**Background**

A consumer electronics brand wants an entry-level folding camera quadcopter for first-time pilots aged 14 and over. They fly indoors and in dry, calm weather outside, watch the picture on a phone and carry the aircraft in a small bag. It is a cheap product in a crowded market, so cost decides between solutions that both work. A contract manufacturer builds 200,000 a year. It has plastics, metalworking, electronics, finishing and packing lines, and the usual network of component and tooling suppliers.

**Goals**

- Fly for 9 minutes on a charge, from a 3.7 V lithium supply, at an average of 22 W.
- Send live video to a phone, with control and picture at 70 m in the open.
- Let the user set the forward view by hand, anywhere from level to straight down.
- Hold its place over a floor with the sticks released.
- Show at dusk which end is the nose.
- Fold and unfold by hand, without tools. An open arm holds against 2 N pushed sideways at its rotor, and folds with no more than 5 N.
- Let the user swap batteries without tools and without being able to fit one upside down.

**Constraints**

- Open, with rotors turning: within 330 × 330 mm.
- Folded: fits a case of 230 × 160 × 65 mm inside.
- Ready to fly: at most 160 g.
- Batteries charge from the brand's micro-USB cable, in under 2 hours.
- The battery passes IEC 62133-2 and UN 38.3.
- Rotors may be open, but a blocked one must stop all drives within half a second.
- It should survive a fall of 1 m onto a hard floor.
- No wiring shows, open or folded.

---

**What nine minutes on one cell allows**

An average of 22 W for 0.15 h is 3.3 Wh. A pouch cell of 1,100 mAh at 3.7 V holds 4.07 Wh, so a flight uses 81% of it. The cell measures 25 × 50 × 9 mm and weighs 21 g.

I aim at 126 g ready to fly, but my tally of the pieces comes nearer to 144 g. I therefore size the hover at 0.353 N per rotor: 4 × 0.353 = 1.41 N, which carries 144 g. At full throttle each rotor gives 0.59 N, or 1.7 times that weight in all.

**Large slow rotors, so a gear**

The simplest drive puts a small propeller straight on a fast brushed motor. At equal lift, the ideal hover power goes as one over the diameter. A 65 mm propeller needs 2.15 times the power of a 140 mm one, which would turn an 18 W hover into about 39 W. Brushless motors could turn a large propeller directly, but each needs a three-phase controller, which a cheap product can't carry.

I choose 140 mm propellers on a 156 mm square. Neighbouring discs clear each other by 16 mm, and the whole spans 156 + 140 = 296 mm. Two propellers turn each way, so that their torques cancel.

A propeller takes 4.1 mN m at 4,600 rpm in the hover and 6.9 mN m at 6,000 rpm. An 8 × 20 mm coreless motor gives 0.8 mN m rated and 1.28 mN m at 2 A. Through 49:8 teeth at 90% that becomes 4.4 and about 7 mN m. That is about 7% and 2% above the need, which a guessed 90% can't prove: the drive must be measured on a part-drained cell, and a stronger motor chosen if it falls short. In the hover, 4 × 1.2 A × 3.7 V = 18 W.

The gears are of module 0.4 on 11.4 mm centres: a nylon pinion and an acetal wheel. One PC-ABS carrier holds both the motor and the lower bearing, so the centre distance depends mostly on one moulding; the upper bearing sits in the arm. The hardened 2 mm shaft runs in two 2 × 5 × 2.5 mm ball bearings, 13.1 mm apart between centres. Dry use lets the gears run in a little grease without seals.

**Folding four arms into a small case**

Fixed arms would keep the rotors 156 mm apart both ways. With drums 28.4 mm across that makes 184 mm, against 160 mm in the case. Folding blades would make the packed shape slimmer, but they add eight hinges that carry centrifugal load. I keep rigid blades and fold the arms about upright pivots at x ±44.0, y ±54.2 mm, with 41.5 mm from pivot to rotor.

One arm alone can swing 133° to the flank. Two on a side can't: their rotors would stand 26 mm apart, and the drums are 28.4 mm across. Both therefore stow at 108°, where the rotors stand 29.0 mm apart and the drums clear by 0.6 mm. The user keeps the blades of each side parallel, at 51° to the cross axis, while the arms swing in. Each side then reaches 44.0 + 41.5 cos 73° + 47 = 103 mm from the centre line. The folded aircraft measures about 207 × 145 × 57 mm.

**An elbow that holds without a lock**

A separate catch on each arm would add pieces. Instead, a tongue on the arm's foot presses a bump into notches in the fork's lower cheek. I estimate that it lets go at 0.14 N m, or 0.14 / 0.0415 = 3.4 N at the rotor. Between the open and stowed notches the track sinks by 0.4 mm, which halves the tongue's bend to 0.4 mm. In the notches it stays bent by 0.3 mm, so it will creep.

Lift puts 0.59 N × 41.5 mm = 24 mN m on the fork, which the cheeks carry. A square heel on the arm meets a buttress in the fork when the arm is open.

**Three shells, split through the forks**

With only two shells, opening the electronics would also release the arms. I use three: a belly cover up to z = 24 mm, a main body up to 37 mm and a canopy above. The belly carries the lower cheeks and the pivot posts, and the main body the upper cheeks. Four pivot screws hold these two together, while four others run from below through both into the canopy. The canopy comes off with the arms still in place.

The posts and their sockets lie on different mouldings, so the sockets are 5.2 mm wide for tips of 4.8 mm.

**Looking ahead and down**

A lens of 120° fixed to look level sees at most 60° below level. The camera therefore sits in a block on two pegs and tilts through 90°. Greased O-rings, squeezed by 0.16 mm, hold it where it is set. A second, small camera looks through the belly and gives the controller its drift over the floor. The video module lies behind the first and above the second, with slots in the belly below it and an opening in the deck above it for air.

Two red lamps behind a 30 mm lens mark the nose, and each arm's drum has a white lamp.

**A battery that only goes in one way**

Cell, protection, fuse, thermistor and charger share one welded box, so the user never handles a bare pouch. It slides in from the tail. Chamfers on its upper edges match the mouth and refuse it upside down.

Two spring arms, 9.2 mm long to the barb and 1.2 mm thick, latch it. A pinch to the stop bends one by 2 mm, 15.7 mm from its root, and strains it by 3 × 1.2 × 2 / (2 × 15.7²) = 1.5%. ABS stands that once, but perhaps not at every swap: the stops must move closer, and the latches be cycled. The barbs have 0.4 mm of room past their catches, so that mouldings at the ends of their tolerance still latch.

Full throttle takes 4 × 2 A for the motors and 0.6 A for the rest. The blade connector is rated at 10 A.

**Wires through the elbows**

Each arm has a motor pair and a lamp pair. They run inside the beam, rise beside the pivot and cross the hollow upper cheek to a plug on the flight board. A loop in the cheek pays out 4 mm as the arm folds. A gap in the arm's root lets the harness in sideways with its plug on.

**Moulding at 200,000 a year**

This volume pays for steel moulds, and moulding builds bosses, hinges and springs into the shells. Shells and feet are ABS and the arms PC-ABS, with walls of about 1 mm and 1° of draft. Slits are 1.0 mm wide, so that the steel forming them is stout enough. Propellers are PP, which bends where ABS would snap; the lenses are PC. The shaft is headed from steel wire, then hardened and ground. Foams are die cut. Motors, bearings, cell, cameras, video module, connectors and screws are bought.

**Building and mending**

Each arm is built upside down: bearing, shaft with wheel, carrier with motor, lamp, then the foot with three screws. The arms go on the belly's posts, the main body closes over them, and boards and canopy follow. Propellers go on after that, each held by a cross screw under a pushed-on cap. A broken propeller needs only its cap and that screw removed.

**Check against the brief**

The changes that I ask for, among them a wall to hide the leads, aren't in the model that follows, and it can't be released before they are.

- Open size: met, 296 mm square.
- Folded size: met, 207 × 145 × 57 mm, if the blades of each side are kept parallel.
- Mass: 126 g aimed at, 144 g by tally; to be weighed.
- Flight time and average power: to be tested; the energy sum closes.
- Radio reach, holding place and lights at dusk: to be tested.
- Camera view: met, 0 to 90°.
- Folding by hand: no tool is needed. Arm force: estimated at 3.4 N, between the 2 N and 5 N asked, but friction and creep can shift it; to be tested, and the notches recut if it strays.
- Battery swap and keying: met; the latches are pinched by hand, and upside down the pack's edges overlap the mouth's chamfers by about 0.8 mm. The latches' life is open.
- Micro-USB: the pack's side wall has an opening 8.8 mm wide for the socket; the cable's fit is to be tested. Charging time: to be tested. At 0.3 A it would be 1,100 / 300 = 3.7 h before the final taper. I set the charger to 0.8 A, which leaves 2 − 1,100 / 800 = 0.6 h for the taper; it needs a 1 A supply, and both the full charging time and its heat beside the cell have to be tested.
- Battery standards: to be tested.
- Blocked rotor: the controller reads each motor's current and stops all four after 0.2 s; to be tested.
- Fall of 1 m: to be tested. A flat landing on concrete may crack an arm, although its side walls are 1.5 mm thick where they leave the fork. ABS would crack sooner, so the arms are moulded in the tougher PC-ABS, which costs more; the fall will show whether that is enough, with the stronger root asked for below.
- Hidden wiring: missed. No lead leaves the outline, but with the arms open the loop behind each pivot can be seen through the fork's long side. A wall standing on each lower cheek must screen it, with the leads passing over its top; its room beside the folding arm has to be worked out.
- Cost: not costed.

Two more weak spots stay open. The arm plugs are rated at 2 A, exactly the motors' limit, so the controller must hold it. That rating is for AWG 24 wire, and the motor leads are AWG 28: thicker leads or a larger plug must go in, unless measured heating at 2 A proves low. By my estimate an arm of ABS would start to yield at about 23 N pressed on the rotor's cap; PC-ABS bears perhaps a fifth more, 28 N, which a careless hand can still exceed. The arm's root must be made thicker or deeper, and its load worked out again.

A third is closed. With plain hubs both hands of propeller would fit every shaft, and only dimples and the slope of the blades would tell them apart. A wrong one can tip the aircraft over at take-off with its blades turning. Arms and propellers are moulded in two hands anyway, so each arm's neck carries a ring 1.5 mm high, narrow for one hand and wide for the other, and each hub has room only for its own. The ring and the upper bearing's seat lie in one moulding, so 0.3 mm of running clearance is enough. A wrong propeller stops 1 mm too high, where its cross screw meets the hardened shaft above the hole.

design.py (build123d, millimetres) builds the pieces and their assembly, and ends with product, the parts list, where each made piece names the folder of its shop programs. Its other words: bodies: what moves as one, the first standing still; joins: how the copies of a body hold; joints: a tree, each at 0 in the pose drawn; after: joints that move first; holds_by: the pair that keeps a setting, or hand, or load; stops: copies that meet at the end of a range; couples: gears, screws, belts and cables; followers: pushed along until they touch; cables: drawn only; order: each copy with the way it comes from, and how far; show: about six seconds of the product at work; comes_out: pulls right out; limbs: a latch, tab or flap that bends as part of its piece; yearly: how many are made in a year; spec: the ratings, loads, sizes and flows of such a product; drives: what moves each axis; tools: tool points with their payload; balances: it walks, flies, swims or balances. Part 1 of 3:

FILE: design.py
"""Folding camera quadcopter: geared brushed drives, one lithium cell, Wi-Fi video. The nose points to -y."""

import functools
from collections import namedtuple
from math import acos, atan2, cos, degrees, hypot, pi, radians, sin, sqrt, tan

from build123d import *


WALL, THIN, SKIN, DRAFT = 1.15, 1.0, 0.95, 1  # walls of the fuselage, of arms and deck, and of canopy and battery
BOARD_T = 0.8

# Axes
ROTOR = 78  # half the side of the rotor square
ARM_ANGLE, ARM_L = 35, 41.5
ELBOW = (ROTOR - ARM_L * cos(radians(ARM_ANGLE)), ROTOR - ARM_L * sin(radians(ARM_ANGLE)))
STOW = 108  # the detent at which both pods of one side stand side by side
TILT = 90

# Fuselage
BELLY_Z, CHINE_Z, SEAM_Z, RIM_Z = 15, 19, 24, 37
DECK_Z = 30.2  # underside of the deck
DECK_TOP, FLOOR_Z = DECK_Z + THIN, BELLY_Z + WALL
NOSE_Y, NOSE_HALF, CHIN_Y = -73.5, 16.9, -71.2
FLANK, SHOULDER_Y, WAIST_Y = 23.9, -50, 26
TAIL_Y, TAIL_HALF, TAIL_R = 64.5, 20.6, 15
RIM_INSET = (RIM_Z - SEAM_Z) * tan(radians(DRAFT))
BEVEL = 38  # lean of the band round the canopy
CROWN = [(-76, 37.95, 37.85), (-61, 41.8, 39.1), (-46, 45.6, 41.2), (-28, 48.2, 42.0), (-8, 49.3, 42.1), (12, 49.6, 42.1),
         (30, 49.2, 42.1), (44, 47.7, 41.9), (56, 45.2, 40.8), (67, 41.4, 38.4)]  # y, height in the middle, height at CROWN_HALF
CROWN_HALF = 20
BUTTON_Y, BUTTON_R, BUTTON_NECK, BUTTON_ROOT = -33.5, 3.4, 1.5, -26
SYMBOL_R, SYMBOL_LINE, SYMBOL_DEPTH = 2, 0.6, 0.15  # the power sign sunk in the button
NECK_T, BUTTON_GAP = 0.7, 0.1  # the button's neck, 1.3 N/mm: too soft to hold the switch down
SLIT = 1.0  # round the button and behind the pack's latches, as wide as the mould's blade needs
VENT_Y, VENT_PITCH, VENTS = -8, 6.8, 5
AIR_SLOT_X, AIR_SLOT_Y, AIR_SLOT_PITCH, AIR_SLOTS = (7, 17), -42.8, 3.2, 6  # in the belly, under the video module
CASE_SCREWS = [(14.6, -47.5), (-14.6, -47.5), (17.4, 44), (-17.4, 44)]
CASE_SEAT_Z = DECK_Z - WALL  # under the heads of the case screws
LENS_HALF, LENS_FLANGE, LENS_BACK = 15.1, 15.9, 1.05

# Stubs and elbows, measured from the pivot along the arm, but STUB_ROOT_X from the aircraft's centre line
STUB_HALF, STUB_Z0, STUB_Z1, STUB_ROOT_X = 7.8, 18.4, 34.5, 19.9
SLOT_Z0, SLOT_Z1, SLOT_LONG = 21.05, 29.5, 19
POST_R, POST_TOP_R, POST_TOP, PIVOT_SEAT_Z, PIVOT_WELL_R = 2.5, 2.4, 31.1, 32.2, 1.9
POST_SOCKET_R = POST_TOP_R + 0.2  # in the upper cheek, with room for the two shells to shrink differently
ROOT_X, ROOT_WALL = 24, 1.5  # the arm's side walls run at full depth up to the foot, and are thickest where they leave the fork
DETENT_R, DETENT_HALF, DETENT_DEPTH, DETENT_FLANK = 6.1, 0.9, 0.5, 54  # lets go at about 140 mN m, 3.4 N at the pod
DETENT_PRELOAD, DETENT_RELIEF, DETENT_RUN = 0.3, 0.4, 22  # the bump is moulded deeper than its notch; the track sinks this many degrees from a notch
TONGUE_TIP, TONGUE_ROOT, TONGUE_HALF, TONGUE_T = DETENT_R - DETENT_HALF, 17.5, 4.8, 2.1  # 10 N/mm; it tapers from its root to a tip as thick as the plate

# Arms
BEAM_HALF, FOOT_Z, ARM_Z0, ARM_Z1 = 6.5, 21.2, 22.2, 29.4
DRUM_R, TUBE_X, TUBE_R, POD_Z, LID_Z, LID_R = 14.2, 28.5, 6.25, 37, 36.5, 11.7
FOLD = round(ARM_ANGLE + degrees(acos((FLANK + DRUM_R - ELBOW[0]) / ARM_L)), 1)  # until the drum lies against the flank
LID_HOLE_R, LID_HOLE_CIRCLE = 1.7, 6.8
NECK_R, NECK_Z = 3.7, 43.5
WINDOW_ANGLE, WINDOW_Z = 37, 28
EYE_R, LEAD_R, LEAD_GAP, LEAD_GAP_ANGLE = 3.55, 4.55, 1.2, 205
BRIDGE_Z = 24.1  # the leads pass under this rib on their way to the exit
BEAM_SCREW_X = 20
POD_SCREW_R, POD_SCREW_ANGLE = 11.8, 105
POD_SCREWS = [(ARM_L + POD_SCREW_R * cos(radians(POD_SCREW_ANGLE)), side * POD_SCREW_R * sin(radians(POD_SCREW_ANGLE))) for side in (1, -1)]
LAMP_PEGS = [(ARM_L + 2.7, 8.3), (ARM_L + 2.7, -8.3)]
BOSS_Z = ARM_Z0 + 1.5  # top of the foot's screw bosses

# Drive: 6.125 to 1. A propeller hovers at 4,600 rpm (0.35 N, 4.1 mN m, 1.2 A) and gives 0.59 N at 6,000 (6.9 mN m, 2 A)
MODULE, PINION_TEETH, WHEEL_TEETH, SHIFT, BACKLASH = 0.4, 8, 49, 0.5, 0.08
PINION_TIP_R, TOOTH_LEAD = 2.16, 0.4  # contact ratio 1.3, and 1.1 with the centres 0.08 apart
MOTOR_X = ARM_L - MODULE * (PINION_TEETH + WHEEL_TEETH) / 2
MOTOR_R, MOTOR_L, MOTOR_FACE_Z, SPINDLE_R = 4, 20, 30.6, 0.5
CARRIER_Z = ARM_Z1 - THIN
PINION_Z, PINION_W, WHEEL_Z, WHEEL_W = 32.1, 2.9, 32.6, 2
BEARING_R, BEARING_W, SHAFT_R, RACE_R = 2.5, 2.5, 1, 1.45  # MR52 ball bearing, 2 x 5 x 2.5
BALL_CIRCLE, BALL_R = 1.7, 0.4
JOURNAL_R = SHAFT_R - 0.002  # ground to h5: the bearings slide on by hand
KNURL_R, KNURL_Z1, END_PLAY = 1.05, 36.6, 0.2
SEAT_R, MOTOR_SEAT_R = BEARING_R - 0.01, MOTOR_R - 0.025  # light press fits against shoulders
PINION_BORE_R, WHEEL_BORE_R = SPINDLE_R - 0.015, KNURL_R - 0.03  # pressed on knurls
LOWER_BEARING_Z, UPPER_BEARING_Z = ARM_Z1 - BEARING_W, NECK_Z - 1 - BEARING_W
COLLAR_Z0, COLLAR_Z1 = ARM_Z1 + END_PLAY, ARM_Z1 + END_PLAY + 0.9
SHAFT_Z0, FLATS_Z, SHAFT_Z1, FLATS = 26.5, 48, 55.1, 1.6

# Propeller: radius, leading edge (ahead, height), trailing edge (behind, height), thickness
BLADE = [(1, 3.0, 50.4, 3.0, 46.8, 1.9), (10, 5.4, 51.0, 5.9, 46.7, 1.5), (20, 8.1, 51.5, 9.1, 46.4, 1.25), (32, 7.4, 51.2, 8.3, 46.7, 1.15),
         (45, 6.4, 50.8, 7.2, 47.1, 1.1), (58, 5.6, 50.3, 6.2, 47.4, 1.1), (71, 4.7, 49.7, 5.2, 47.6, 1.1)]
PROP_R, CAMBER = 70, 0.045  # the camber as a share of the chord
# The blade's section: share of the chord, share of the thickness. It is fuller toward its trailing edge than a wing's, so that the mould fills
SECTION = [(0, 0), (0.015, 0.52), (0.06, 0.8), (0.18, 0.96), (0.35, 1), (0.55, 0.96), (0.72, 0.88), (0.87, 0.73), (1, 0.37)]
HUB_R, HUB_Z0, HUB_WIDEST = 4.3, 44, 48.8
CAP_R, CAP_Z, CAP_TOP = 4.5, 52.2, 57.3
HUB_BORE_R, HUB_FLATS, HUB_CORE_Z = SHAFT_R + 0.01, FLATS + 0.03, 50
SPIGOT_R, SPIGOT_Z, CAP_GRIP = 3, 55.9, 0.04  # the cap is pushed over the hub's spigot
CROSS_Z, CROSS_SEAT, CROSS_HOLE = 53.7, 1.6, 1.25  # a screw across spigot and shaft, under the cap
# A ring on each neck, by hand, holds the other hand's propeller 1 mm too high: its screw then meets the shaft between cross hole and end
KEY_H, KEY_RINGS, KEY_RIB_R = 1.5, {1: (BEARING_R - 0.3, 2.75), -1: (2.9, 3.5)}, 2.6

# Camera, measured from its pivot
CAMERA_PIVOT = (0, -63, SEAM_Z)
BAY_HALF, BAY_Y, BAY_WALL = 12.4, -52.7, 1.3
CAMERA_HALF, CAMERA_R, CAMERA_DROP, LENS_DROP = 12.05, 5.7, 9.3, 3.2
BEZEL_W, BEZEL_H, BEZEL_OUT, BARREL_R = 16, 10.6, 8.7, 3.9
CAMERA_WALL, PEG_R, RING_X, SADDLE, GROOVE = 1.2, 2.7, 15.45, 1.5, 1.9
SADDLE_R = 2.84  # greased O-rings 3 x 1.5, squeezed by 0.16
CAMERA_SCREWS = [(8.7, -3.8), (-8.7, -3.8)]
FLEX_SLOT = (12.6, 1.6)  # passes the flex's stiffened end, 10.5 wide

# Battery module
PACK_HALF, PACK_Y0, PACK_Z0, PACK_Z1, PACK_SEAM = 14.2, -14, FLOOR_Z + 0.1, DECK_Z - 0.2, 23.2
CELL, CELL_Y, CELL_PAD = (25, 50, 9), 32.9, 1.5
PACK_KEY, BELLY_OPENING = 2.2, (11.5, -8.5, 56)  # chamfer along the lid's edges; the opening's half width, front, rear
CATCH_Y, LATCH_PLAY = 58.2, 0.4  # room past the barbs, so that any pack latches in any belly cover
LATCH_ROOT, LATCH_Y, LATCH_END, LATCH_Z, LATCH_T = 48.6, CATCH_Y - LATCH_PLAY, 67.5, 17.6, 1.2
BARB_Z, LATCH_DEPTH, LATCH_STROKE = 19.7, 0.6, 2  # a pinch of about 2 N takes the pads to their stops
LATCH_X = PACK_HALF + SLIT + LATCH_T  # the latches' outer faces
CATCH_X = LATCH_X + 0.15
CHARGE_LAMPS = [(-1.6, -2.7), (-1.6, -5.1)]
THERMISTOR, THERMISTOR_LEADS = (-9, 14), [(-10.9, 5.1), (-10.9, 3.4)]
PACK_BOARD_Z, PACK_BOARD = 18.8, (12.6, -12.6, 6.6)  # underside; half width, front, rear
PACK_BOARD_TOP = PACK_BOARD_Z + BOARD_T
PACK_PEGS, TAIL_PEG, USB_Y = [(-10.2, -10.2), (10.2, 4.2)], (0, 60.5), -6
BLADE_X, BLADE_Z = 2.5, 21.4
PACK_TRAVEL = 80

# Electronics
FLIGHT_Z, FLIGHT_BOARD = 34.2, (15, -38, 26)  # underside; half width, front, rear
FLIGHT_TOP = FLIGHT_Z + BOARD_T
FLIGHT_SCREWS = [(12, -16.5), (-12, -16.5), (12, 22.8), (-12, 22.8)]
ARM_SOCKET_Y = {-1: -25.5, 1: 13.5}  # front, rear
VIDEO_SOCKET_X, NOSE_SOCKET_X, SIGNAL_SOCKET_Y = 9.5, -10, FLIGHT_BOARD[1] + 0.8
BLOCK_Y, BLOCK_PIN_R, BLOCK_HALF, BLOCK_DEPTH = -16.7, 0.7, 5.2, 5
EAR_HALF, EAR_T, EAR_Z, POCKET_Z = 6.7, 1.6, 25, 23.5  # the connector's ears stand in a pocket of the belly cover
BAROMETER, BAROMETER_WINDOW = (-9.5, 2.6), (4, 5)
SWITCH_H, SWITCH_TRAVEL = 3.8, 0.25
NOSE_BOARD_Y, NOSE_BOARD, NOSE_LEADS_X = -66.5, (26, 6), 1.6
LAMP_LEADS = (ARM_L + 6.3, 4.4)
VIDEO_Y, VIDEO_Z, VIDEO_SIZE = -36, 24.6, (22, 28, 3.8)
VIDEO_PEGS = [(x, VIDEO_Y + y) for x in (-9.2, 9.2) for y in (-12.2, 12.2)]
FLOW_Y = -33
ANTENNA = (-18.7, -6, 21.5)
RADIO_WIRE = (-6.5, 24.3)
CELL_LEADS = [((-8.5, 3.6), 1.2, "red"), ((4.5, 3.6), 1.2, "black")]  # 20 AWG in thin PTFE

# Thread-forming screws: diameter, with pilot holes of 0.8 d
LARGE, SMALL, TINY = 1.7, 1.4, 1.2

# Hand 1 (A) turns anticlockwise seen from above, hand -1 (B) clockwise. Four propellers of one hand couldn't hold a heading, so two are mirrored
Corner = namedtuple("Corner", "name sx sy hand blade_angle")
CORNERS = [Corner("front right", -1, -1, 1, 125), Corner("rear left", 1, 1, 1, 127), Corner("front left", 1, -1, -1, 51), Corner("rear right", -1, 1, -1, 51)]


def elbow(c):
    """The frame of a corner's arm: on the floor under the pivot, x toward the rotor."""
    return Location((c.sx * ELBOW[0], c.sy * ELBOW[1], 0), (0, 0, degrees(atan2(c.sy * sin(radians(ARM_ANGLE)), c.sx * cos(radians(ARM_ANGLE))))))


def rotor(c):
    return Location((c.sx * ROTOR, c.sy * ROTOR, 0), (0, 0, c.blade_angle))


# ---------------------------------------------------------------- features

class Drafted(BasePartObject):
    """A sketch drawn from z0 to z1, up or down, narrowing by the draft as it goes."""

    def __init__(self, sketch, z0, z1, draft=DRAFT, mode=Mode.ADD):
        with BuildPart() as feature:
            extrude(sketch, amount=abs(z1 - z0), taper=draft)
            if z1 < z0:
                mirror(about=Plane.XY, mode=Mode.REPLACE)
        super().__init__(feature.part.moved(Pos(0, 0, z0)), mode=mode)


class Post(BasePartObject):
    """A round boss or core pin of radius r at z0, narrowing toward z1."""

    def __init__(self, r, z0, z1, draft=DRAFT, mode=Mode.ADD):
        base, length = Plane((0, 0, z0), z_dir=(0, 0, z1 - z0)), abs(z1 - z0)
        solid = Solid.make_cone(r, r - length * tan(radians(draft)), length, base) if draft else Solid.make_cylinder(r, length, base)
        super().__init__(solid, mode=mode)


class Turned(BasePartObject):
    """A profile of (radius, z) points, revolved about z, all round or between two angles."""

    def __init__(self, *points, arc=(0, 360), mode=Mode.ADD):
        with BuildPart() as feature:
            revolve(Rot(0, 0, min(arc)) * (Plane.XZ * poly(*points)), Axis.Z, max(arc) - min(arc))
        super().__init__(feature.part, mode=mode)


class Block(BasePartObject):
    """A box between two values on each axis."""

    def __init__(self, x0, x1, y0, y1, z0, z1, mode=Mode.ADD):
        super().__init__(Solid.make_box(abs(x1 - x0), abs(y1 - y0), abs(z1 - z0), Plane((min(x0, x1), min(y0, y1), min(z0, z1)))), mode=mode)


def rect(x0, x1, y0, y1, r=0):
    with BuildSketch() as s:
        with Locations(((x0 + x1) / 2, (y0 + y1) / 2)):
            Rectangle(abs(x1 - x0), abs(y1 - y0))
        if r:
            fillet(s.vertices(), r)
    return s.sketch


def poly(*points):
    clockwise = sum(a[0] * b[1] - a[1] * b[0] for a, b in zip(points, points[1:] + points[:1])) < 0
    with BuildSketch() as s:
        Polygon(*(points[::-1] if clockwise else points), align=None)
    return s.sketch


def polar(r, angle):
    return (r * cos(radians(angle)), r * sin(radians(angle)))


def sector(r0, r1, a0, a1):
    """Part of a ring, between two radii and two angles."""
    a0, a1 = sorted((a0, a1))
    with BuildSketch() as s:
        with BuildLine():
            ThreePointArc(polar(r1, a0), polar(r1, (a0 + a1) / 2), polar(r1, a1))
            Line(polar(r1, a1), polar(r0, a1))
            ThreePointArc(polar(r0, a1), polar(r0, (a0 + a1) / 2), polar(r0, a0))
            Line(polar(r0, a0), polar(r1, a0))
        make_face()
    return s.sketch


def pear(x0, r0, x1, r1):
    """Two circles on the x axis with the tangents between them."""
    a = degrees(acos((r0 - r1) / (x1 - x0)))
    on = lambda x, r, angle: (x + polar(r, angle)[0], polar(r, angle)[1])
    with BuildSketch() as s:
        with BuildLine():
            ThreePointArc(on(x1, r1, -a), on(x1, r1, 0), on(x1, r1, a))
            Line(on(x1, r1, a), on(x0, r0, a))
            ThreePointArc(on(x0, r0, a), on(x0, r0, 180), on(x0, r0, -a))
            Line(on(x0, r0, -a), on(x1, r1, -a))
        make_face()
    return s.sketch


def corners_at(shape, *points):
    return [min(shape.vertices(), key=lambda v: hypot(v.X - x, v.Y - y)) for x, y in points]


def both_sides(x, y):
    return [(x, y), (-x, y)]


# ---------------------------------------------------------------- fuselage

def plan(inset=0.0, nose_y=NOSE_Y, nose_r=0.0):
    """The fuselage from above, at the seam."""
    flare = (FLANK - NOSE_HALF) / (SHOULDER_Y - NOSE_Y)
    with BuildSketch() as s:
        half = [(NOSE_HALF, NOSE_Y), (FLANK, SHOULDER_Y), (FLANK, WAIST_Y), (TAIL_HALF, TAIL_Y)]
        add(poly(*half, *[(-x, y) for x, y in half[::-1]]))
        for point, r in zip(half[1:], (45, 150, TAIL_R)):
            fillet(corners_at(s, *both_sides(*point)), r)
        if inset:
            offset(amount=-inset, kind=Kind.INTERSECTION)
        if nose_y > NOSE_Y:
            add(rect(-30, 30, NOSE_Y - 5, nose_y + inset), mode=Mode.SUBTRACT)
        if nose_r:
            fillet(corners_at(s, *both_sides(NOSE_HALF + flare * (nose_y - NOSE_Y), nose_y)), nose_r)
    return s.sketch


def cabin_outline():
    """The room on either side of the seam, round the camera bay."""
    with BuildSketch() as s:
        add(plan(WALL, CHIN_Y))
        add(rect(-BAY_HALF - BAY_WALL, BAY_HALF + BAY_WALL, NOSE_Y, BAY_Y + WALL), mode=Mode.SUBTRACT)
    return s.sketch


def stub_outline(hand, inset=0.0):
    """A stub from its round end to where it opens into the fuselage."""
    half = STUB_HALF - inset
    root = lambda y: ((STUB_ROOT_X - ELBOW[0] + hand * y * sin(radians(ARM_ANGLE))) / cos(radians(ARM_ANGLE)), y)
    with BuildSketch() as s:
        with BuildLine():
            ThreePointArc((0, -half), (half, 0), (0, half))
            Polyline((0, half), root(half), root(-half), (0, -half))
        make_face()
    return s.sketch


def stub_slot(hand):
    """The fork's opening: short where the arm's heel stops, long on the side to which the arm folds."""
    return poly(*[(x, hand * y) for x, y in [(10, 10), (-BEAM_HALF, 10), (-BEAM_HALF, 0), (-SLOT_LONG, 0), (-SLOT_LONG, -10), (10, -10)]])


def heel_stop(hand):
    """A buttress on the stub's wall, which takes the heel end on."""
    wall = STUB_HALF - WALL / 2
    return poly(*[(x - BEAM_HALF, hand * y) for x, y in [(0, 5), (0, wall), (-8, wall), (-8, wall - 0.7), (-1.5, 5)]])


def stub(hand, z):
    """The outside of a stub's upper or lower half, from the seam to z."""
    with BuildPart() as half:
        Drafted(stub_outline(hand), SEAM_Z, z)
        fillet(half.edges().group_by(Axis.Z)[-1 if z > SEAM_Z else 0].sort_by(Axis.X)[1:], 1.3)
    return half.part


@functools.cache
def canopy_form(inset=0.0):
    """The crown, lofted through arcs, inside the bevelled band."""
    sections = []
    for y, top, edge in CROWN:
        radius = (CROWN_HALF ** 2 + (top - edge) ** 2) / (2 * (top - edge))
        side = top - radius + sqrt((radius - inset) ** 2 - 26 ** 2)
        with BuildSketch(Plane.XZ.offset(-y)) as section:
            with BuildLine():
                ThreePointArc((26, side), (0, top - inset), (-26, side))
                Polyline((-26, side), (-26, 25), (26, 25), (26, side))
            make_face()
        sections.append(section.sketch)
    with BuildPart() as form:
        loft(sections)
        Drafted(plan(RIM_INSET + inset / cos(radians(BEVEL)) - 3.6 * tan(radians(BEVEL))), RIM_Z - 3, 51, BEVEL, mode=Mode.INTERSECT)
    return form.part


def button_slit():
    with BuildSketch() as s:
        for grow, mode in ((SLIT, Mode.ADD), (0, Mode.SUBTRACT)):
            with Locations((0, BUTTON_Y)):
                Circle(BUTTON_R + grow, mode=mode)
            add(rect(-BUTTON_NECK - grow, BUTTON_NECK + grow, BUTTON_Y, BUTTON_ROOT), mode=mode)
    return s.sketch


def power_sign():
    """A ring, open toward the tail, and a bar in its opening."""
    with BuildSketch() as s:
        add(sector(SYMBOL_R - SYMBOL_LINE, SYMBOL_R, 125, 415))
        add(rect(-SYMBOL_LINE / 2, SYMBOL_LINE / 2, 0, SYMBOL_R + 0.4))
    return s.sketch


def make_canopy():
    lip_z, lip_out, lip_in = RIM_Z - 1.2, RIM_INSET + WALL + 0.1, RIM_INSET + WALL + 1.1
    with BuildPart() as inner:  # bosses, button stem and the two ribs over the nose board
        with Locations(*CASE_SCREWS):
            Post(2.0, 47, DECK_TOP, 0.6)
        with Locations((0, BUTTON_Y)):
            Post(1.1, 49, FLIGHT_TOP + SWITCH_H + BUTTON_GAP)
        for x in (-6, 6):
            Drafted(rect(x - 0.65, x + 0.65, NOSE_BOARD_Y - 2, NOSE_BOARD_Y + 1.5), 43, DECK_TOP + NOSE_BOARD[1] + 0.05)
        with BuildPart(mode=Mode.INTERSECT):
            add(canopy_form(WALL / 2))
            Block(-21, 21, NOSE_Y, TAIL_Y, DECK_TOP, RIM_Z)
    with BuildPart() as room:
        Drafted(plan(lip_in), lip_z - 0.5, 51)
        add(canopy_form(SKIN), mode=Mode.INTERSECT)
    with BuildPart() as under_neck:
        Drafted(rect(-BUTTON_NECK - SLIT / 2, BUTTON_NECK + SLIT / 2, BUTTON_Y + BUTTON_R - 0.6, BUTTON_ROOT), 44, 51)
        add(canopy_form(NECK_T), mode=Mode.INTERSECT)
    with BuildPart() as sign:
        extrude(Pos(0, BUTTON_Y, 44) * power_sign(), amount=7, dir=(0, 0, 1))
        add(canopy_form(SYMBOL_DEPTH), mode=Mode.SUBTRACT)
    with BuildPart() as canopy:
        Drafted(plan(RIM_INSET, nose_r=1.3), RIM_Z, 51)
        add(canopy_form(), mode=Mode.INTERSECT)
        Drafted(plan(lip_out, nose_y=-69), RIM_Z, lip_z)  # locating lip
        add([room.part, under_neck.part, sign.part], mode=Mode.SUBTRACT)
        add(inner.part)
        with Locations(*CASE_SCREWS):
            Post(0.42 * LARGE, DECK_TOP, 41.2, 0.6, mode=Mode.SUBTRACT)
        extrude(Pos(0, 0, 44) * button_slit(), amount=7, mode=Mode.SUBTRACT)
    return canopy.part


def pack_key(inset=0.0):
    """The room under the chamfers of the battery's lid. The mouth has them too, and refuses a pack that is upside down."""
    corner = PACK_HALF - PACK_KEY + PACK_Z1 - inset * sqrt(2)
    with BuildPart() as key:
        extrude(Plane.XZ * poly((0, corner), (corner - BELLY_Z, BELLY_Z), (BELLY_Z - corner, BELLY_Z)), amount=TAIL_Y + 5, both=True)
    return key.part


def body_hollows():
    """All that is cored out of the main body from below."""
    with BuildPart() as mouth:  # for the battery
        Drafted(rect(-PACK_HALF - 0.3, PACK_HALF + 0.3, 50, TAIL_Y + 3), SEAM_Z, DECK_Z)
        add(pack_key(-0.25), mode=Mode.INTERSECT)
    with BuildPart() as hollows:
        Drafted(cabin_outline(), SEAM_Z, DECK_Z)
        Drafted(rect(-BAY_HALF, BAY_HALF, NOSE_Y - 30, BAY_Y), SEAM_Z, DECK_Z)
        Drafted(rect(-22, 22, NOSE_Y - 30, CHIN_Y + 1.2) - plan(0, CHIN_Y, 1.5), SEAM_Z, DECK_Z)  # under the nose, with a blend round each cheek
        Drafted(rect(-4.5, 4.5, BAY_Y - 2, BAY_Y + 3), SEAM_Z, DECK_Z)  # camera flex
        add(mouth.part)
        for c in CORNERS:
            with Locations(elbow(c)):
                Drafted(stub_outline(c.hand, WALL), SEAM_Z, STUB_Z1 - WALL)
                Drafted(stub_slot(c.hand), SEAM_Z, SLOT_Z1, 0.5)
    return hollows.part


def pivot_wells():
    with BuildPart() as wells:
        with Locations(*map(elbow, CORNERS)):
            Turned((0, POST_TOP), (1, POST_TOP), (1, PIVOT_SEAT_Z), (PIVOT_WELL_R - 0.05, PIVOT_SEAT_Z), (PIVOT_WELL_R, STUB_Z1), (0, STUB_Z1))
    return wells.part


def saddle(side):
    """The rib that bears on a camera peg's O-ring."""
    return rect(side * (RING_X - SADDLE / 2), side * (RING_X + SADDLE / 2), CAMERA_PIVOT[1] - 4.2, CAMERA_PIVOT[1] + 4.2)


def peg_seats():
    with BuildPart() as seats:
        with Locations(CAMERA_PIVOT):
            Cylinder(SADDLE_R, 2 * RING_X + SADDLE + 0.6, rotation=(0, 90, 0))
    return seats.part


def make_main_body():
    with BuildPart() as body:
        Drafted(plan(nose_r=1.5), SEAM_Z, RIM_Z)
        for c in CORNERS:
            with Locations(elbow(c)):
                add(stub(c.hand, STUB_Z1))
        Drafted(plan(RIM_INSET + WALL), RIM_Z, DECK_TOP, 0.5, mode=Mode.SUBTRACT)
        add(body_hollows(), mode=Mode.SUBTRACT)
        Drafted(rect(-LENS_HALF - 0.15, LENS_HALF + 0.15, NOSE_Y - 2, NOSE_Y + 3), RIM_Z, DECK_TOP, 0.5, mode=Mode.SUBTRACT)

        # Upper cheeks: pivot bosses and heel stops
        for c in CORNERS:
            with Locations(elbow(c)):
                Post(EYE_R + 0.05, STUB_Z1 - WALL, SLOT_Z1)
                with Locations(*[Rot(0, 0, angle) for angle in (-65, 0, 65)]):
                    Drafted(rect(EYE_R - 0.5, STUB_HALF - WALL / 2, -0.6, 0.6), STUB_Z1 - WALL, SLOT_Z1 + 0.3)
                Post(POST_SOCKET_R, SLOT_Z1, POST_TOP, 0, mode=Mode.SUBTRACT)
                Drafted(heel_stop(c.hand), STUB_Z1 - WALL, SEAM_Z, 0.6)
        add(pivot_wells(), mode=Mode.SUBTRACT)

        # Camera saddles and tilt stops, lens backing and the nose board's slots
        for side in (1, -1):
            Drafted(saddle(side), DECK_Z, SEAM_Z, 0.5)
            Drafted(rect(side * 7.5, side * 8.5, CAMERA_PIVOT[1] - 4.2, CAMERA_PIVOT[1] + 6), DECK_Z, SEAM_Z + CAMERA_R)
            Drafted(rect(side * 13.6, side * 14.6, NOSE_Y + 2.7, NOSE_BOARD_Y - BOARD_T - 0.05), DECK_TOP, RIM_Z - 1.5)
            Drafted(rect(side * 11.8, side * 14.3, NOSE_BOARD_Y - 3, NOSE_BOARD_Y + 1.1), DECK_TOP, RIM_Z - 1.5)
            Drafted(rect(side * 11, side * (NOSE_BOARD[0] / 2 + 0.15), NOSE_BOARD_Y - BOARD_T - 0.1, NOSE_BOARD_Y + 0.1), RIM_Z, DECK_TOP, 0.5, mode=Mode.SUBTRACT)
        add(peg_seats(), mode=Mode.SUBTRACT)

        # Four ribs keep the video module on its pegs, and leave its shield bare
        with Locations((0, VIDEO_Y + 2.5)), GridLocations(VIDEO_SIZE[0] - 1.4, 11, 2, 2):
            Drafted(rect(-0.6, 0.6, -1.2, 1.2), DECK_Z, VIDEO_Z + 1)

        # Deck: board bosses, screw holes, windows for leads and connector, lightening openings
        with Locations(*FLIGHT_SCREWS):
            Post(1.6, DECK_TOP, FLIGHT_Z)
            Post(0.4 * SMALL, FLIGHT_Z, DECK_Z, 0, mode=Mode.SUBTRACT)
        Drafted(rect(-8, 8, BUTTON_Y - 0.65, BUTTON_Y + 0.65), DECK_TOP, FLIGHT_Z)  # takes the push on the button
        with Locations(*CASE_SCREWS):
            Post(1, DECK_TOP, DECK_Z, 0, mode=Mode.SUBTRACT)
        for window in (rect(-EAR_HALF - 0.6, EAR_HALF + 0.6, BLOCK_Y - 2.9, BLOCK_Y + 7.6, 1), rect(-10.5, 10.5, -49, -41, 2), rect(-4.5, 4.5, -60.5, BAY_Y + 1.5, 1)):
            Drafted(window, DECK_TOP, DECK_Z, mode=Mode.SUBTRACT)
        Drafted(rect(-8, 8, BUTTON_Y + 2.5, BLOCK_Y - 5.8, 2), DECK_TOP, DECK_Z, mode=Mode.SUBTRACT)  # air over the video module's shield
        for opening in (rect(-19.5, 19.5, -10.5, 19, 4), rect(-13.5, 13.5, 27, 58.5, 5), *[rect(side * 11, side * 19.5, -25, -19.5, 2) for side in (1, -1)]):
            Drafted(opening, DECK_TOP, DECK_Z, mode=Mode.SUBTRACT)
        for c in CORNERS:  # an arm's plug passes here
            Drafted(rect(c.sx * 16.3, c.sx * 21, c.sy * 27.5, c.sy * 38.5, 0.6), DECK_TOP, DECK_Z, mode=Mode.SUBTRACT)
    return body.part


@functools.cache
def belly_form(inset=0.0):
    """Flanks with a chamfer to the flat belly, and cheeks rounded at the front."""
    with BuildPart() as form:
        Drafted(cabin_outline() if inset == WALL else plan(inset, CHIN_Y, 1.5 - inset), SEAM_Z, BELLY_Z + inset, 2)
        Drafted(plan(inset * sqrt(2) - (SEAM_Z + 1 - CHINE_Z)), SEAM_Z + 1, BELLY_Z - 1, 45, mode=Mode.INTERSECT)
        extrude(Plane.YZ * rect(CHIN_Y - 0.2 + inset, 90, BELLY_Z - 0.3 + inset, 50, 7 - inset), amount=30, both=True, mode=Mode.INTERSECT)
    return form.part


def belly_hollows():
    """All that is cored out of the belly cover from above."""
    with BuildPart() as hollows:
        add(belly_form(WALL))
        Drafted(rect(-CATCH_X - 0.05, CATCH_X + 0.05, 50, TAIL_Y + 3), SEAM_Z, FLOOR_Z)  # mouth for the battery and its latches
        Drafted(rect(0.09 - CATCH_X, CATCH_X - 0.09, CATCH_Y - 2.6, TAIL_Y + 3) - plan(CHINE_Z - BELLY_Z - 0.1), FLOOR_Z, BELLY_Z - 0.5, 0)
        for c in CORNERS:
            with Locations(elbow(c)):
                Drafted(stub_outline(c.hand, WALL), SEAM_Z, STUB_Z0 + WALL)
                Drafted(stub_slot(c.hand), SEAM_Z, SLOT_Z0, 0.5)
    return hollows.part


def belly_recesses():
    """All that is cored out of the belly cover from below: camera bay, finger notch, vents, screw wells."""
    vent = Plane.YZ * poly((-3, BELLY_Z), (1, BELLY_Z), (0.8, CHINE_Z + 2.6), (-0.2, CHINE_Z + 2.6))
    with BuildPart() as recesses:
        Drafted(rect(-BAY_HALF - 0.17, BAY_HALF + 0.17, NOSE_Y - 3, BAY_Y + 0.17), BELLY_Z - 1, SEAM_Z)
        Drafted(rect(-6, 6, BAY_Y - 3, BAY_Y + 5, 2.5), BELLY_Z - 1, CHINE_Z + 0.5)  # a fingertip gets behind the bezel when the camera looks down
        for k in range(VENTS):
            for x, y in both_sides(FLANK - 0.5, VENT_Y + k * VENT_PITCH):
                extrude(Pos(x, y) * vent, amount=1.9, both=True)
        with Locations(*CASE_SCREWS):
            Post(1.9, BELLY_Z - 1, CASE_SEAT_Z, 0.5)
        with Locations(*map(elbow, CORNERS)):
            Post(1.2, STUB_Z0, PIVOT_SEAT_Z - 7.8)
    return recesses.part


def detent_wedge(depth, flank=DETENT_FLANK):
    """The detent's bump, or its notch, pointing down from the foot's underside."""
    half, tip_z = 0.2 + (FOOT_Z - SLOT_Z0 + depth) / tan(radians(flank)), SLOT_Z0 - depth
    return Plane.YZ.offset(DETENT_R) * poly((-half, FOOT_Z), (-0.2, tip_z), (0.2, tip_z), (half, FOOT_Z))


def detent_notches():
    """For the arm open, stowed beside its neighbour, and against the flank. Between the first two the track sinks, so that the tongue rests."""
    inner, outer = TONGUE_TIP - 0.8, DETENT_R + DETENT_HALF + 0.2
    with BuildPart() as notches:
        for c in CORNERS:
            with BuildPart(mode=Mode.PRIVATE) as track:
                for angle in (0, STOW, FOLD):
                    extrude(Rot(0, 0, -c.hand * angle) * detent_wedge(DETENT_DEPTH), amount=2, both=True)
                ends = [-c.hand * angle for angle in (DETENT_RUN, STOW - DETENT_RUN)]
                for angle in ends:
                    extrude(Rot(0, 0, angle) * detent_wedge(DETENT_RELIEF, 30), amount=2, both=True)
                Drafted(sector(inner - 0.2, outer + 0.2, *ends), SLOT_Z0 - DETENT_RELIEF, FOOT_Z, 0)
                Turned((inner, STUB_Z0), (outer, STUB_Z0), (outer, SEAM_Z), (inner, SEAM_Z), mode=Mode.INTERSECT)
            add(elbow(c) * track.part)
    return notches.part


def block_outline(play=0.0):
    """The battery connector from above, with its two ears."""
    front = BLOCK_Y - BLOCK_DEPTH / 2 - play
    with BuildSketch() as s:
        add(rect(-BLOCK_HALF - play, BLOCK_HALF + play, front, BLOCK_Y + BLOCK_DEPTH / 2 + play))
        add(rect(-EAR_HALF - play, EAR_HALF + play, front, front + EAR_T + 2 * play))
    return s.sketch


def make_belly_cover():
    with BuildPart() as pocket:  # holds the connector's ears both ways, so that its solder joints carry no load
        front = BLOCK_Y - BLOCK_DEPTH / 2
        Drafted(rect(-EAR_HALF - 1.6, EAR_HALF + 1.6, front - 1.6, front + EAR_T + 1.6, 0.8), BELLY_Z, POCKET_Z, 0.5)
        Drafted(block_outline(0.08), POCKET_Z, FLOOR_Z, 0.5, mode=Mode.SUBTRACT)
        Drafted(block_outline(0.45), POCKET_Z, POCKET_Z - 0.7, 30, mode=Mode.SUBTRACT)
    with BuildPart() as inner:  # wells, rails, ribs and pockets, trimmed to the shell
        with Locations(*CASE_SCREWS):
            Post(2.9, BELLY_Z, DECK_Z, 0.5)
        with Locations(*VIDEO_PEGS):
            Post(1.25, BELLY_Z, VIDEO_Z, 0.6)
            Turned((0, VIDEO_Z), (0.72, VIDEO_Z), (0.7, VIDEO_Z + 1), (0.5, VIDEO_Z + 1.3), (0, VIDEO_Z + 1.3))
        for side in (1, -1):
            Drafted(saddle(side), BELLY_Z, SEAM_Z, 0.5)
            Drafted(rect(side * (PACK_HALF + 0.1), side * (PACK_HALF + 1.6), PACK_Y0 - 1, 38), BELLY_Z, 17.8, 0.5)
            Drafted(rect(side * 7, side * (PACK_HALF + 1.6), PACK_Y0 - 1.4, PACK_Y0 + 0.05), BELLY_Z, 17.8, 0.5)
            for y in (-22, VENT_Y + 3.35 * VENT_PITCH):  # these locate the main body's flanks
                Drafted(rect(side * (FLANK - 2.8), side * (FLANK - WALL + 0.02), y - 0.75, y + 0.75), BELLY_Z + 1, SEAM_Z + 1.2, 0.6)
                Drafted(rect(side * (FLANK - 2.5), side * (FLANK - WALL / 2), y - 0.7, y + 0.7), BELLY_Z + 1, SEAM_Z, 0.6)
            Drafted(rect(side * (CATCH_X + 0.05), side * (CATCH_X + 3), CATCH_Y, CATCH_Y + 2.9), CHINE_Z - 1, SEAM_Z, 0.5)  # catch for the pack's latch
        add(pocket.part)
        for y in (-7.2, 7.2):  # the antenna's cradles, from the rail to the flank, clear of the vents
            Drafted(rect(-FLANK, -PACK_HALF - 1, ANTENNA[1] + y - 0.75, ANTENNA[1] + y + 0.75), BELLY_Z, ANTENNA[2], 0.5)
        Drafted(rect(-5.45, 5.45, FLOW_Y - 5.45, FLOW_Y + 5.45, 1), BELLY_Z, FLOOR_Z + 4.5)
        with BuildPart(mode=Mode.INTERSECT):
            add(belly_form(WALL / 2))
            Block(-FLANK, FLANK, -60, 55, SEAM_Z, DECK_Z)
    with BuildPart() as belly:
        add(belly_form())
        for c in CORNERS:
            with Locations(elbow(c)):
                add(stub(c.hand, STUB_Z0))
        add(belly_hollows(), mode=Mode.SUBTRACT)
        add(inner.part)

        # Lower cheeks: detent track, post with its ribs, and heel stop
        for c in CORNERS:
            with Locations(elbow(c)):
                for r, arc in ((BEAM_HALF - 0.45, (0, 360)), (TONGUE_TIP - 0.15, (c.hand * 16, -c.hand * (FOLD + 14)))):
                    Turned((r, STUB_Z0 + WALL), (STUB_HALF - 0.5, STUB_Z0 + WALL), (STUB_HALF - 0.5, SLOT_Z0), (r + 0.05, SLOT_Z0), arc=arc)
                Turned((0, STUB_Z0 + WALL), (3.15, STUB_Z0 + WALL), (3.1, SLOT_Z0), (POST_R, SLOT_Z0), (POST_TOP_R, POST_TOP - 0.3), (POST_TOP_R - 0.3, POST_TOP), (0, POST_TOP))
                Drafted(rect(-13, BEAM_HALF, -0.75, 0.75), STUB_Z0 + WALL, SLOT_Z0 - 0.1)
                Drafted(rect(-0.75, 0.75, -BEAM_HALF, BEAM_HALF), STUB_Z0 + WALL, SLOT_Z0 - 0.15)
                Post(0.4 * LARGE, POST_TOP, PIVOT_SEAT_Z - 6.7, 0, mode=Mode.SUBTRACT)
                Drafted(heel_stop(c.hand), STUB_Z0 + WALL, SEAM_Z, 0.6)
        add(detent_notches(), mode=Mode.SUBTRACT)

        add(belly_recesses(), mode=Mode.SUBTRACT)
        add(peg_seats(), mode=Mode.SUBTRACT)
        with Locations(*CASE_SCREWS):
            Post(1, DECK_Z, CASE_SEAT_Z, 0, mode=Mode.SUBTRACT)
        with Locations(ANTENNA):
            Cylinder(1.5, 24, rotation=(90, 0, 0), mode=Mode.SUBTRACT)

        # Belly camera's pocket and window, the slots by which the rotors' wash leaves the nose, and the opening under the pack
        Drafted(rect(-4.15, 4.15, FLOW_Y - 4.15, FLOW_Y + 4.15), FLOOR_Z + 4.5, FLOOR_Z, 0.5, mode=Mode.SUBTRACT)
        with Locations((0, FLOW_Y)):
            Post(2.8, BELLY_Z, FLOOR_Z, 30, mode=Mode.SUBTRACT)
        with Locations(*[(x, y) for k in range(AIR_SLOTS) for x, y in both_sides(sum(AIR_SLOT_X) / 2, AIR_SLOT_Y + k * AIR_SLOT_PITCH)]):
            half = (AIR_SLOT_X[1] - AIR_SLOT_X[0]) / 2
            Drafted(rect(-half, half, -0.85, 0.85, 0.6), BELLY_Z, FLOOR_Z, 3, mode=Mode.SUBTRACT)
        Drafted(rect(-BELLY_OPENING[0], *BELLY_OPENING, 5.5), BELLY_Z, FLOOR_Z, mode=Mode.SUBTRACT)
    return belly.part


def lens_hollow():
    return Drafted(rect(1.7 - LENS_HALF, LENS_HALF - 1.7, -1, RIM_Z - DECK_TOP + 1), 0, LENS_BACK + 0.25, mode=Mode.PRIVATE)


def make_nose_lens():
    """Drawn lying on its back: y is up in the product, z forward. The flanges stand behind the nose's wall."""
    height = RIM_Z - DECK_TOP - 0.1
    with BuildPart() as lens:
        Drafted(rect(-LENS_FLANGE, LENS_FLANGE, 0, height), LENS_BACK, 0)
        Drafted(rect(-LENS_HALF, LENS_HALF, 0, height), LENS_BACK, LENS_BACK + 1.5)
        add(lens_hollow(), mode=Mode.SUBTRACT)
    return lens.part


# ---------------------------------------------------------------- arms

def beam_outline(hand, inset=0.0):
    """Round about the eye, but for the square heel on the side of the hand; 0 leaves the heel off."""
    half = BEAM_HALF - inset
    with BuildSketch() as s:
        add(rect(0, ARM_L, -half, half))
        Circle(half)
        if hand:
            add(rect(-half, 0, 0, hand * half))
            fillet(corners_at(s, (-half, hand * half)), 0.5)
    return s.sketch


def beam_room(hand):
    """The inside of the beam, whose side walls swell where they leave the fork."""
    thin, thick = BEAM_HALF - THIN, BEAM_HALF - ROOT_WALL
    with BuildSketch() as s:
        add(beam_outline(hand, THIN))
        for side in (1, -1):
            add(poly(*[(x, side * y) for x, y in [(1.5, thin), (4, thick), (STUB_HALF + 2, thick), (ROOT_X - 1, thin), (ROOT_X - 1, BEAM_HALF), (1.5, BEAM_HALF)]]), mode=Mode.SUBTRACT)
    return s.sketch


def hand_marks(hand, r, z):
    """One dimple for hand A and two for hand B, under the cap on the propeller and beside the neck that it belongs to"""
    with BuildPart() as marks:
        with PolarLocations(r, 1 if hand > 0 else 2):
            Post(0.4, z, z - 0.2, 15)
    return marks.part


def pod_outline(drum_r, tube_r):
    """The drum with the motor tube on its inboard side."""
    with BuildSketch() as s:
        add(pear(TUBE_X, tube_r, ARM_L, tube_r))
        with Locations((ARM_L, 0)):
            Circle(drum_r)
        fillet(corners_at(s, (ARM_L - drum_r, tube_r), (ARM_L - drum_r, -tube_r)), 1.5)
    return s.sketch


def pod_screw_frames():
    """On the rotor's axis, x toward each of the pod's screws."""
    return [Location((ARM_L, 0, 0), (0, 0, side * POD_SCREW_ANGLE)) for side in (1, -1)]


def arm_hollows(hand):
    """All that is cored out of an arm from below."""
    with BuildPart() as hollows:
        Drafted(beam_room(hand), ARM_Z0, ARM_Z1 - THIN)
        with Locations(Rot(0, 0, hand * LEAD_GAP_ANGLE)):  # the harness, with its plug on, is laid into the lead exit through this gap
            Drafted(rect(LEAD_R, BEAM_HALF + 1, -LEAD_GAP / 2 - 0.1, LEAD_GAP / 2 + 0.1), FOOT_Z, ARM_Z1, 0.7)
        Drafted(pod_outline(DRUM_R - THIN, TUBE_R - THIN), ARM_Z0, LID_Z - THIN)
        with Locations((ARM_L, 0)):
            Drafted(sector(DRUM_R - 2, DRUM_R + 1, -WINDOW_ANGLE, WINDOW_ANGLE), ARM_Z0, WINDOW_Z)
            Turned((0, LID_Z - THIN), (BEARING_R + 0.4, LID_Z - THIN), (BEARING_R + 0.12, LID_Z - THIN + 0.3), (BEARING_R + 0.06, UPPER_BEARING_Z - 0.3),
                   (SEAT_R, UPPER_BEARING_Z), (SEAT_R, UPPER_BEARING_Z + BEARING_W), (0, UPPER_BEARING_Z + BEARING_W))
    return hollows.part

def arm(hand):
    neck_marks = hand_marks(hand, NECK_R + 0.7, LID_Z)
    ring_in, ring_out = KEY_RINGS[hand]
    with BuildPart() as pod:
        Drafted(pod_outline(DRUM_R, TUBE_R), ARM_Z0, POD_Z)
        fillet(pod.edges().group_by(Axis.Z)[-1], 0.8)
        Drafted(pod_outline(LID_R, TUBE_R - 1.9), POD_Z, LID_Z, 15, mode=Mode.SUBTRACT)
        with Locations((ARM_L, 0)):
            Post(NECK_R, LID_Z, NECK_Z)
            Turned((ring_in, NECK_Z), (ring_out, NECK_Z), (ring_out - 0.03, NECK_Z + KEY_H), (ring_in + 0.03, NECK_Z + KEY_H))  # admits its own hand of propeller
    with BuildPart() as root:  # bears on the lower cheek, and runs out on a slope at the foot
        Drafted(beam_outline(hand) - beam_room(hand), ARM_Z0, FOOT_Z, 0)
        extrude(Plane.XZ * poly((-10, FOOT_Z), (ROOT_X - 0.6, FOOT_Z), (ROOT_X, ARM_Z0), (-10, ARM_Z0)), amount=10, both=True, mode=Mode.INTERSECT)
    with BuildPart() as shell:
        Drafted(beam_outline(hand), ARM_Z0, ARM_Z1)
        fillet(shell.edges().group_by(Axis.Z)[-1], 0.4)
        add([pod.part, root.part])
        add(arm_hollows(hand), mode=Mode.SUBTRACT)
        with Locations((ARM_L, 0)):
            Post(BEARING_R - 0.3, NECK_Z, NECK_Z - 1, 0, mode=Mode.SUBTRACT)
            add(neck_marks, mode=Mode.SUBTRACT)
            with PolarLocations(LID_HOLE_CIRCLE, 6, 30):
                Post(LID_HOLE_R, LID_Z, LID_Z - THIN, mode=Mode.SUBTRACT)
            Drafted(rect(DRUM_R - 2, DRUM_R - THIN / 2, -0.55, 0.55), LID_Z - THIN, MOTOR_FACE_Z + 0.4)  # third seat for the carrier
        with Locations((TUBE_X, 0)):
            Post(2.5, LID_Z, LID_Z - THIN, mode=Mode.SUBTRACT)
        with Locations(*pod_screw_frames()):  # bosses beside the gear, against which the carrier is screwed
            Drafted(pear(POD_SCREW_R, 1.5, DRUM_R, 1.5) & rect(0, DRUM_R - 0.65, -2, 2), LID_Z - THIN, ARM_Z1, 0.6)
        with Locations(*POD_SCREWS):
            Post(0.4 * SMALL, ARM_Z1, ARM_Z1 + 4.2, 0, mode=Mode.SUBTRACT)

        # Eye with its three ribs, lead exit and screw boss
        Post(EYE_R + 0.05, ARM_Z1 - THIN, FOOT_Z, 0.6)
        for angle, reach in ((55, BEAM_HALF + 0.2), (135, BEAM_HALF + 1.7), (180, BEAM_HALF - 0.4)):
            with Locations(Rot(0, 0, hand * angle)):
                Drafted(rect(EYE_R - 0.5, reach, -0.7, 0.7), ARM_Z1 - THIN, ARM_Z0 + 0.2, 0.6)
        Drafted(poly(*[(x, -hand * y) for x, y in [(1, 3), (1, 6), (5.9, 6), (2.7, 1.8)]]), ARM_Z1 - THIN, BRIDGE_Z, 0.6)  # ties the wall with the gap to the eye
        Turned((0, FOOT_Z), (POST_R + 0.35, FOOT_Z), (POST_R + 0.1, FOOT_Z + 0.3), (POST_TOP_R + 0.13, ARM_Z1 - THIN), (POST_TOP_R + 0.13, ARM_Z1), (0, ARM_Z1), mode=Mode.SUBTRACT)
        Drafted(sector(EYE_R + 0.15, BEAM_HALF - THIN - 0.15, hand * (LEAD_GAP_ANGLE - 9), hand * 279), ARM_Z1, ARM_Z1 - THIN, mode=Mode.SUBTRACT)
        with Locations((BEAM_SCREW_X, 0)):
            Post(1.55, ARM_Z1 - THIN, BOSS_Z)
            Post(0.4 * SMALL, BOSS_Z, ARM_Z1 - THIN, 0, mode=Mode.SUBTRACT)
    return shell.part


def make_arm_a():
    return arm(1)


def make_arm_b():
    return arm(-1)


def foot_wedge(inset=0.0):
    """Upright inboard, sloping from the drum's outer edge to the sole."""
    top, sole = (TUBE_X - 0.4, 6.1, ARM_L + 9.2, 3.2), (TUBE_X - 0.5, 5.4, TUBE_X + 4, 2.3)
    sections = []
    for z, back in ((1.2 * inset, inset), (ARM_Z0, inset)) if inset else ((0, 0.5), (0.6, 0), (FOOT_Z, 0)):
        x0, r0, x1, r1 = (a + (b - a) * z / FOOT_Z for a, b in zip(sole, top))
        sections.append(Pos(0, 0, z) * pear(x0, r0 - back, x1 - 0.5 * inset, r1 - back))
    with BuildPart() as wedge:
        loft(sections, ruled=True)
    return wedge.part


def foot_counterbores():
    with BuildPart() as bores:
        with Locations((BEAM_SCREW_X, 0), *POD_SCREWS):
            Post(1.47, FOOT_Z, BOSS_Z - 1)
    return bores.part


def make_foot():
    """Held by three screws. It tips down and draws outward while the arm stays on its post: only the detent's tongue reaches into the fork."""
    with BuildPart() as cradle:  # ribs that keep the motor up against its shoulder
        for side in (1, -1):
            Drafted(rect(MOTOR_X - 0.6, MOTOR_X + 0.6, side * 2.8, side * 6), 0.5, MOTOR_FACE_Z - MOTOR_L, 0.6)
        add(foot_wedge(THIN / 2), mode=Mode.INTERSECT)
    with BuildPart() as bosses:
        with Locations((BEAM_SCREW_X, 0), *POD_SCREWS):
            Post(2.45, ARM_Z0, BOSS_Z)
        Drafted(pod_outline(DRUM_R - THIN - 0.1, TUBE_R) + rect(0, ARM_L, -3, 3), ARM_Z0, BOSS_Z, 0, mode=Mode.INTERSECT)
    with BuildPart() as tongue:  # the detent's spring, between the arm's walls
        top, boss_end, root_half = FOOT_Z + TONGUE_T, BEAM_SCREW_X + 2.2, TONGUE_HALF + 0.45
        side_view = [(TONGUE_TIP, FOOT_Z), (ROOT_X + 1, FOOT_Z), (ROOT_X + 1, ARM_Z0), (boss_end + 0.6, ARM_Z0), (boss_end, top), (TONGUE_ROOT, top), (TONGUE_TIP, ARM_Z0)]
        extrude(Plane.XZ * poly(*side_view), amount=BEAM_HALF, both=True)
        half = [(TONGUE_TIP, TONGUE_HALF), (STUB_HALF + 2, TONGUE_HALF), (boss_end, root_half), (ROOT_X + 1, root_half)]
        Drafted(poly(*half, *[(x, -y) for x, y in half[::-1]]), FOOT_Z, top, 0, mode=Mode.INTERSECT)
        extrude(detent_wedge(DETENT_DEPTH + DETENT_PRELOAD), amount=DETENT_HALF, both=True)
    with BuildSketch() as plate:
        add(rect(ROOT_X + 0.1, ARM_L, -BEAM_HALF, BEAM_HALF))
        with Locations((ARM_L, 0)):
            Circle(DRUM_R)
    with BuildPart() as foot:
        Drafted(plate.sketch, ARM_Z0, FOOT_Z, 20)
        add([foot_wedge(), tongue.part])
        add(foot_wedge(THIN), mode=Mode.SUBTRACT)
        add([cradle.part, bosses.part])

        # Screw holes, the motor's air outlet, posts under the lamp board and locating lips
        with Locations((BEAM_SCREW_X, 0), *POD_SCREWS):
            Post(0.8, BOSS_Z, FOOT_Z, 0, mode=Mode.SUBTRACT)
        add(foot_counterbores(), mode=Mode.SUBTRACT)
        with Locations((TUBE_X - 1.3, 0)):
            Post(2.2, 0, 2, 0, mode=Mode.SUBTRACT)
        with Locations(*LAMP_PEGS):
            Post(1.2, ARM_Z0, BOSS_Z - 0.1)
        for side in (1, -1):
            with Locations((ARM_L, 0)):
                for r, a0, a1 in ((DRUM_R - THIN - 0.1, 55, 70), (DRUM_R - THIN - 0.1, 128, 143), (DRUM_R - THIN - 0.19, 21, 30)):
                    Turned((r - 0.95, ARM_Z0), (r, ARM_Z0), (r - 0.08, ARM_Z0 + 1.2), (r - 0.9, ARM_Z0 + 1.2), arc=(side * a0, side * a1))
    return foot.part


def make_pod_window():
    """About the rotor's axis. The flanges stand behind the drum's wall."""
    top, inside = WINDOW_Z - 0.05, DRUM_R - THIN
    lean = (top - ARM_Z0) * tan(radians(DRAFT))
    with BuildPart() as window:
        Turned((inside - 0.15, ARM_Z0), (DRUM_R, ARM_Z0), (DRUM_R - lean, top), (inside - 0.15 + lean, top), arc=(0.5 - WINDOW_ANGLE, WINDOW_ANGLE - 0.5))
        back = [(inside - 1.25 + lean, top), (inside - 1.25, ARM_Z0)]
        for side in (1, -1):
            Turned(*back, (inside - 0.03, ARM_Z0), (inside - 0.03 - lean, top), arc=(side * (WINDOW_ANGLE - 5), side * (WINDOW_ANGLE + 4)))
            Turned(*back, (inside + 0.3, ARM_Z0), (inside + 0.3, top), arc=(side * (WINDOW_ANGLE - 5), side * (WINDOW_ANGLE - 0.5)))
    return window.part


def make_drive_carrier():
    """Holds motor and lower bearing at the gears' centre distance. Its rim centres it in the drum; the pod screws clamp it through two spacers"""
    sleeve_r, sleeve_z = TUBE_R - THIN - 0.14, ARM_Z0 + 1.4
    rim_r, rim_z = DRUM_R - THIN - (CARRIER_Z - ARM_Z0) * tan(radians(DRAFT)) - 0.03, MOTOR_FACE_Z + 0.4
    with BuildPart() as spacers:
        with Locations(*POD_SCREWS):
            Post(1.8, CARRIER_Z, BOSS_Z, 0.6)
        with Locations((ARM_L, 0)):
            Post(rim_r, CARRIER_Z, BOSS_Z, 0.6, mode=Mode.INTERSECT)
    with BuildPart() as carrier:
        with Locations((ARM_L, 0)):
            Post(rim_r, CARRIER_Z, rim_z)
            Post(rim_r - 1.05, rim_z, ARM_Z1, mode=Mode.SUBTRACT)
            Post(BEARING_R + 1.1, CARRIER_Z, LOWER_BEARING_Z - 1)
            Turned((0, LOWER_BEARING_Z - 1), (BEARING_R - 0.5, LOWER_BEARING_Z - 1), (BEARING_R - 0.5, LOWER_BEARING_Z), (SEAT_R, LOWER_BEARING_Z),
                   (SEAT_R, ARM_Z1 - 0.3), (BEARING_R + 0.3, ARM_Z1), (0, ARM_Z1), mode=Mode.SUBTRACT)
            with Locations(*[polar(8, a) for a in (-133, -28, 28, 133)]):
                Post(2.8, ARM_Z1, CARRIER_Z, mode=Mode.SUBTRACT)
        with Locations((MOTOR_X, 0)):
            Post(sleeve_r, CARRIER_Z, MOTOR_FACE_Z + THIN)
            Post(sleeve_r, CARRIER_Z, sleeve_z, 0.5)
            Turned((0, sleeve_z), (MOTOR_R + 0.3, sleeve_z), (MOTOR_R + 0.01, sleeve_z + 0.5), (MOTOR_SEAT_R, MOTOR_FACE_Z - 3), (MOTOR_SEAT_R, MOTOR_FACE_Z), (2.7, MOTOR_FACE_Z),
                   (2.75, MOTOR_FACE_Z + THIN), (0, MOTOR_FACE_Z + THIN), mode=Mode.SUBTRACT)
        add(spacers.part)
        with Locations(*pod_screw_frames()):
            Drafted(pear(POD_SCREW_R, 1.65, DRUM_R, 1.65), rim_z, ARM_Z1, mode=Mode.SUBTRACT)
            Drafted(pear(POD_SCREW_R, 0.85, DRUM_R, 0.85), ARM_Z1, BOSS_Z, 0.6, mode=Mode.SUBTRACT)
        with Locations(*LAMP_PEGS):
            Post(1.2, CARRIER_Z, BOSS_Z + BOARD_T)
            Post(0.7, BOSS_Z + BOARD_T, BOSS_Z + 0.05, 3)
    return carrier.part


# ---------------------------------------------------------------- drive

def gear_outline(teeth, shift, tip_r, thinned=0.0):
    """Involute teeth of 20 degrees, the first on +x."""
    pitch_r = MODULE * teeth / 2
    base_r, root_r = pitch_r * cos(radians(20)), pitch_r + MODULE * (shift - 1.25)
    involute = lambda r: tan(acos(base_r / r)) - acos(base_r / r)
    thickness = MODULE * (pi / 2 + 2 * shift * tan(radians(20))) - thinned
    half = lambda r: degrees(thickness / (2 * pitch_r) + involute(pitch_r) - involute(max(r, base_r)))
    radii = (root_r, (root_r + tip_r) / 2, tip_r) if root_r > base_r else (base_r, (2 * base_r + tip_r) / 3, tip_r)
    edges = []
    for k in range(teeth):
        a, step = 360 * k / teeth, 360 / teeth
        edges += [Edge.make_three_point_arc(*[polar(r, a + side * half(r)) for r in radii]) for side in (-1, 1)]
        edges.append(Edge.make_line(polar(tip_r, a - half(tip_r)), polar(tip_r, a + half(tip_r))))
        edges.append(Edge.make_three_point_arc(polar(radii[0], a + half(root_r)), polar(root_r - 0.01, a + step / 2), polar(radii[0], a + step - half(root_r))))
    with BuildSketch() as s:
        make_face(edges)
    return s.sketch


def make_pinion():
    """The teeth taper at the top, and find the wheel's gaps as the carrier goes in"""
    teeth, ends = gear_outline(PINION_TEETH, SHIFT, PINION_TIP_R), gear_outline(PINION_TEETH, SHIFT, PINION_TIP_R - 0.35, 0.35)
    with BuildPart() as pinion:
        loft([teeth, Pos(0, 0, PINION_W - TOOTH_LEAD) * teeth, Pos(0, 0, PINION_W) * ends], ruled=True)
        Turned((0, 0), (SPINDLE_R + 0.15, 0), (PINION_BORE_R, 0.3), (PINION_BORE_R, PINION_W), (0, PINION_W), mode=Mode.SUBTRACT)
    return pinion.part


def make_main_gear():
    """Six spokes, and a hub that is pressed down to the shaft's collar and carries the lift to the upper bearing's inner ring"""
    tip_r = MODULE * (WHEEL_TEETH / 2 + 1 - SHIFT)
    z0, z1 = COLLAR_Z1 - WHEEL_Z, UPPER_BEARING_Z - WHEEL_Z
    with BuildPart() as wheel:
        extrude(gear_outline(WHEEL_TEETH, -SHIFT, tip_r, BACKLASH), amount=WHEEL_W, dir=(0, 0, 1))
        Post(tip_r - 2, WHEEL_W, 0, mode=Mode.SUBTRACT)
        with PolarLocations(0, 6):
            Drafted(rect(1.5, tip_r - 1.6, -0.65, 0.65), 0, 1.6)
        Turned((0, z0), (1.95, z0), (2.05, 0), (1.9, z1 - 0.5), (RACE_R, z1), (0, z1))
        Turned((0, z0), (WHEEL_BORE_R, z0), (WHEEL_BORE_R, KNURL_Z1 - WHEEL_Z), (KNURL_R + 0.01, KNURL_Z1 - WHEEL_Z + 0.2), (KNURL_R + 0.03, z1), (0, z1), mode=Mode.SUBTRACT)
    return wheel.part
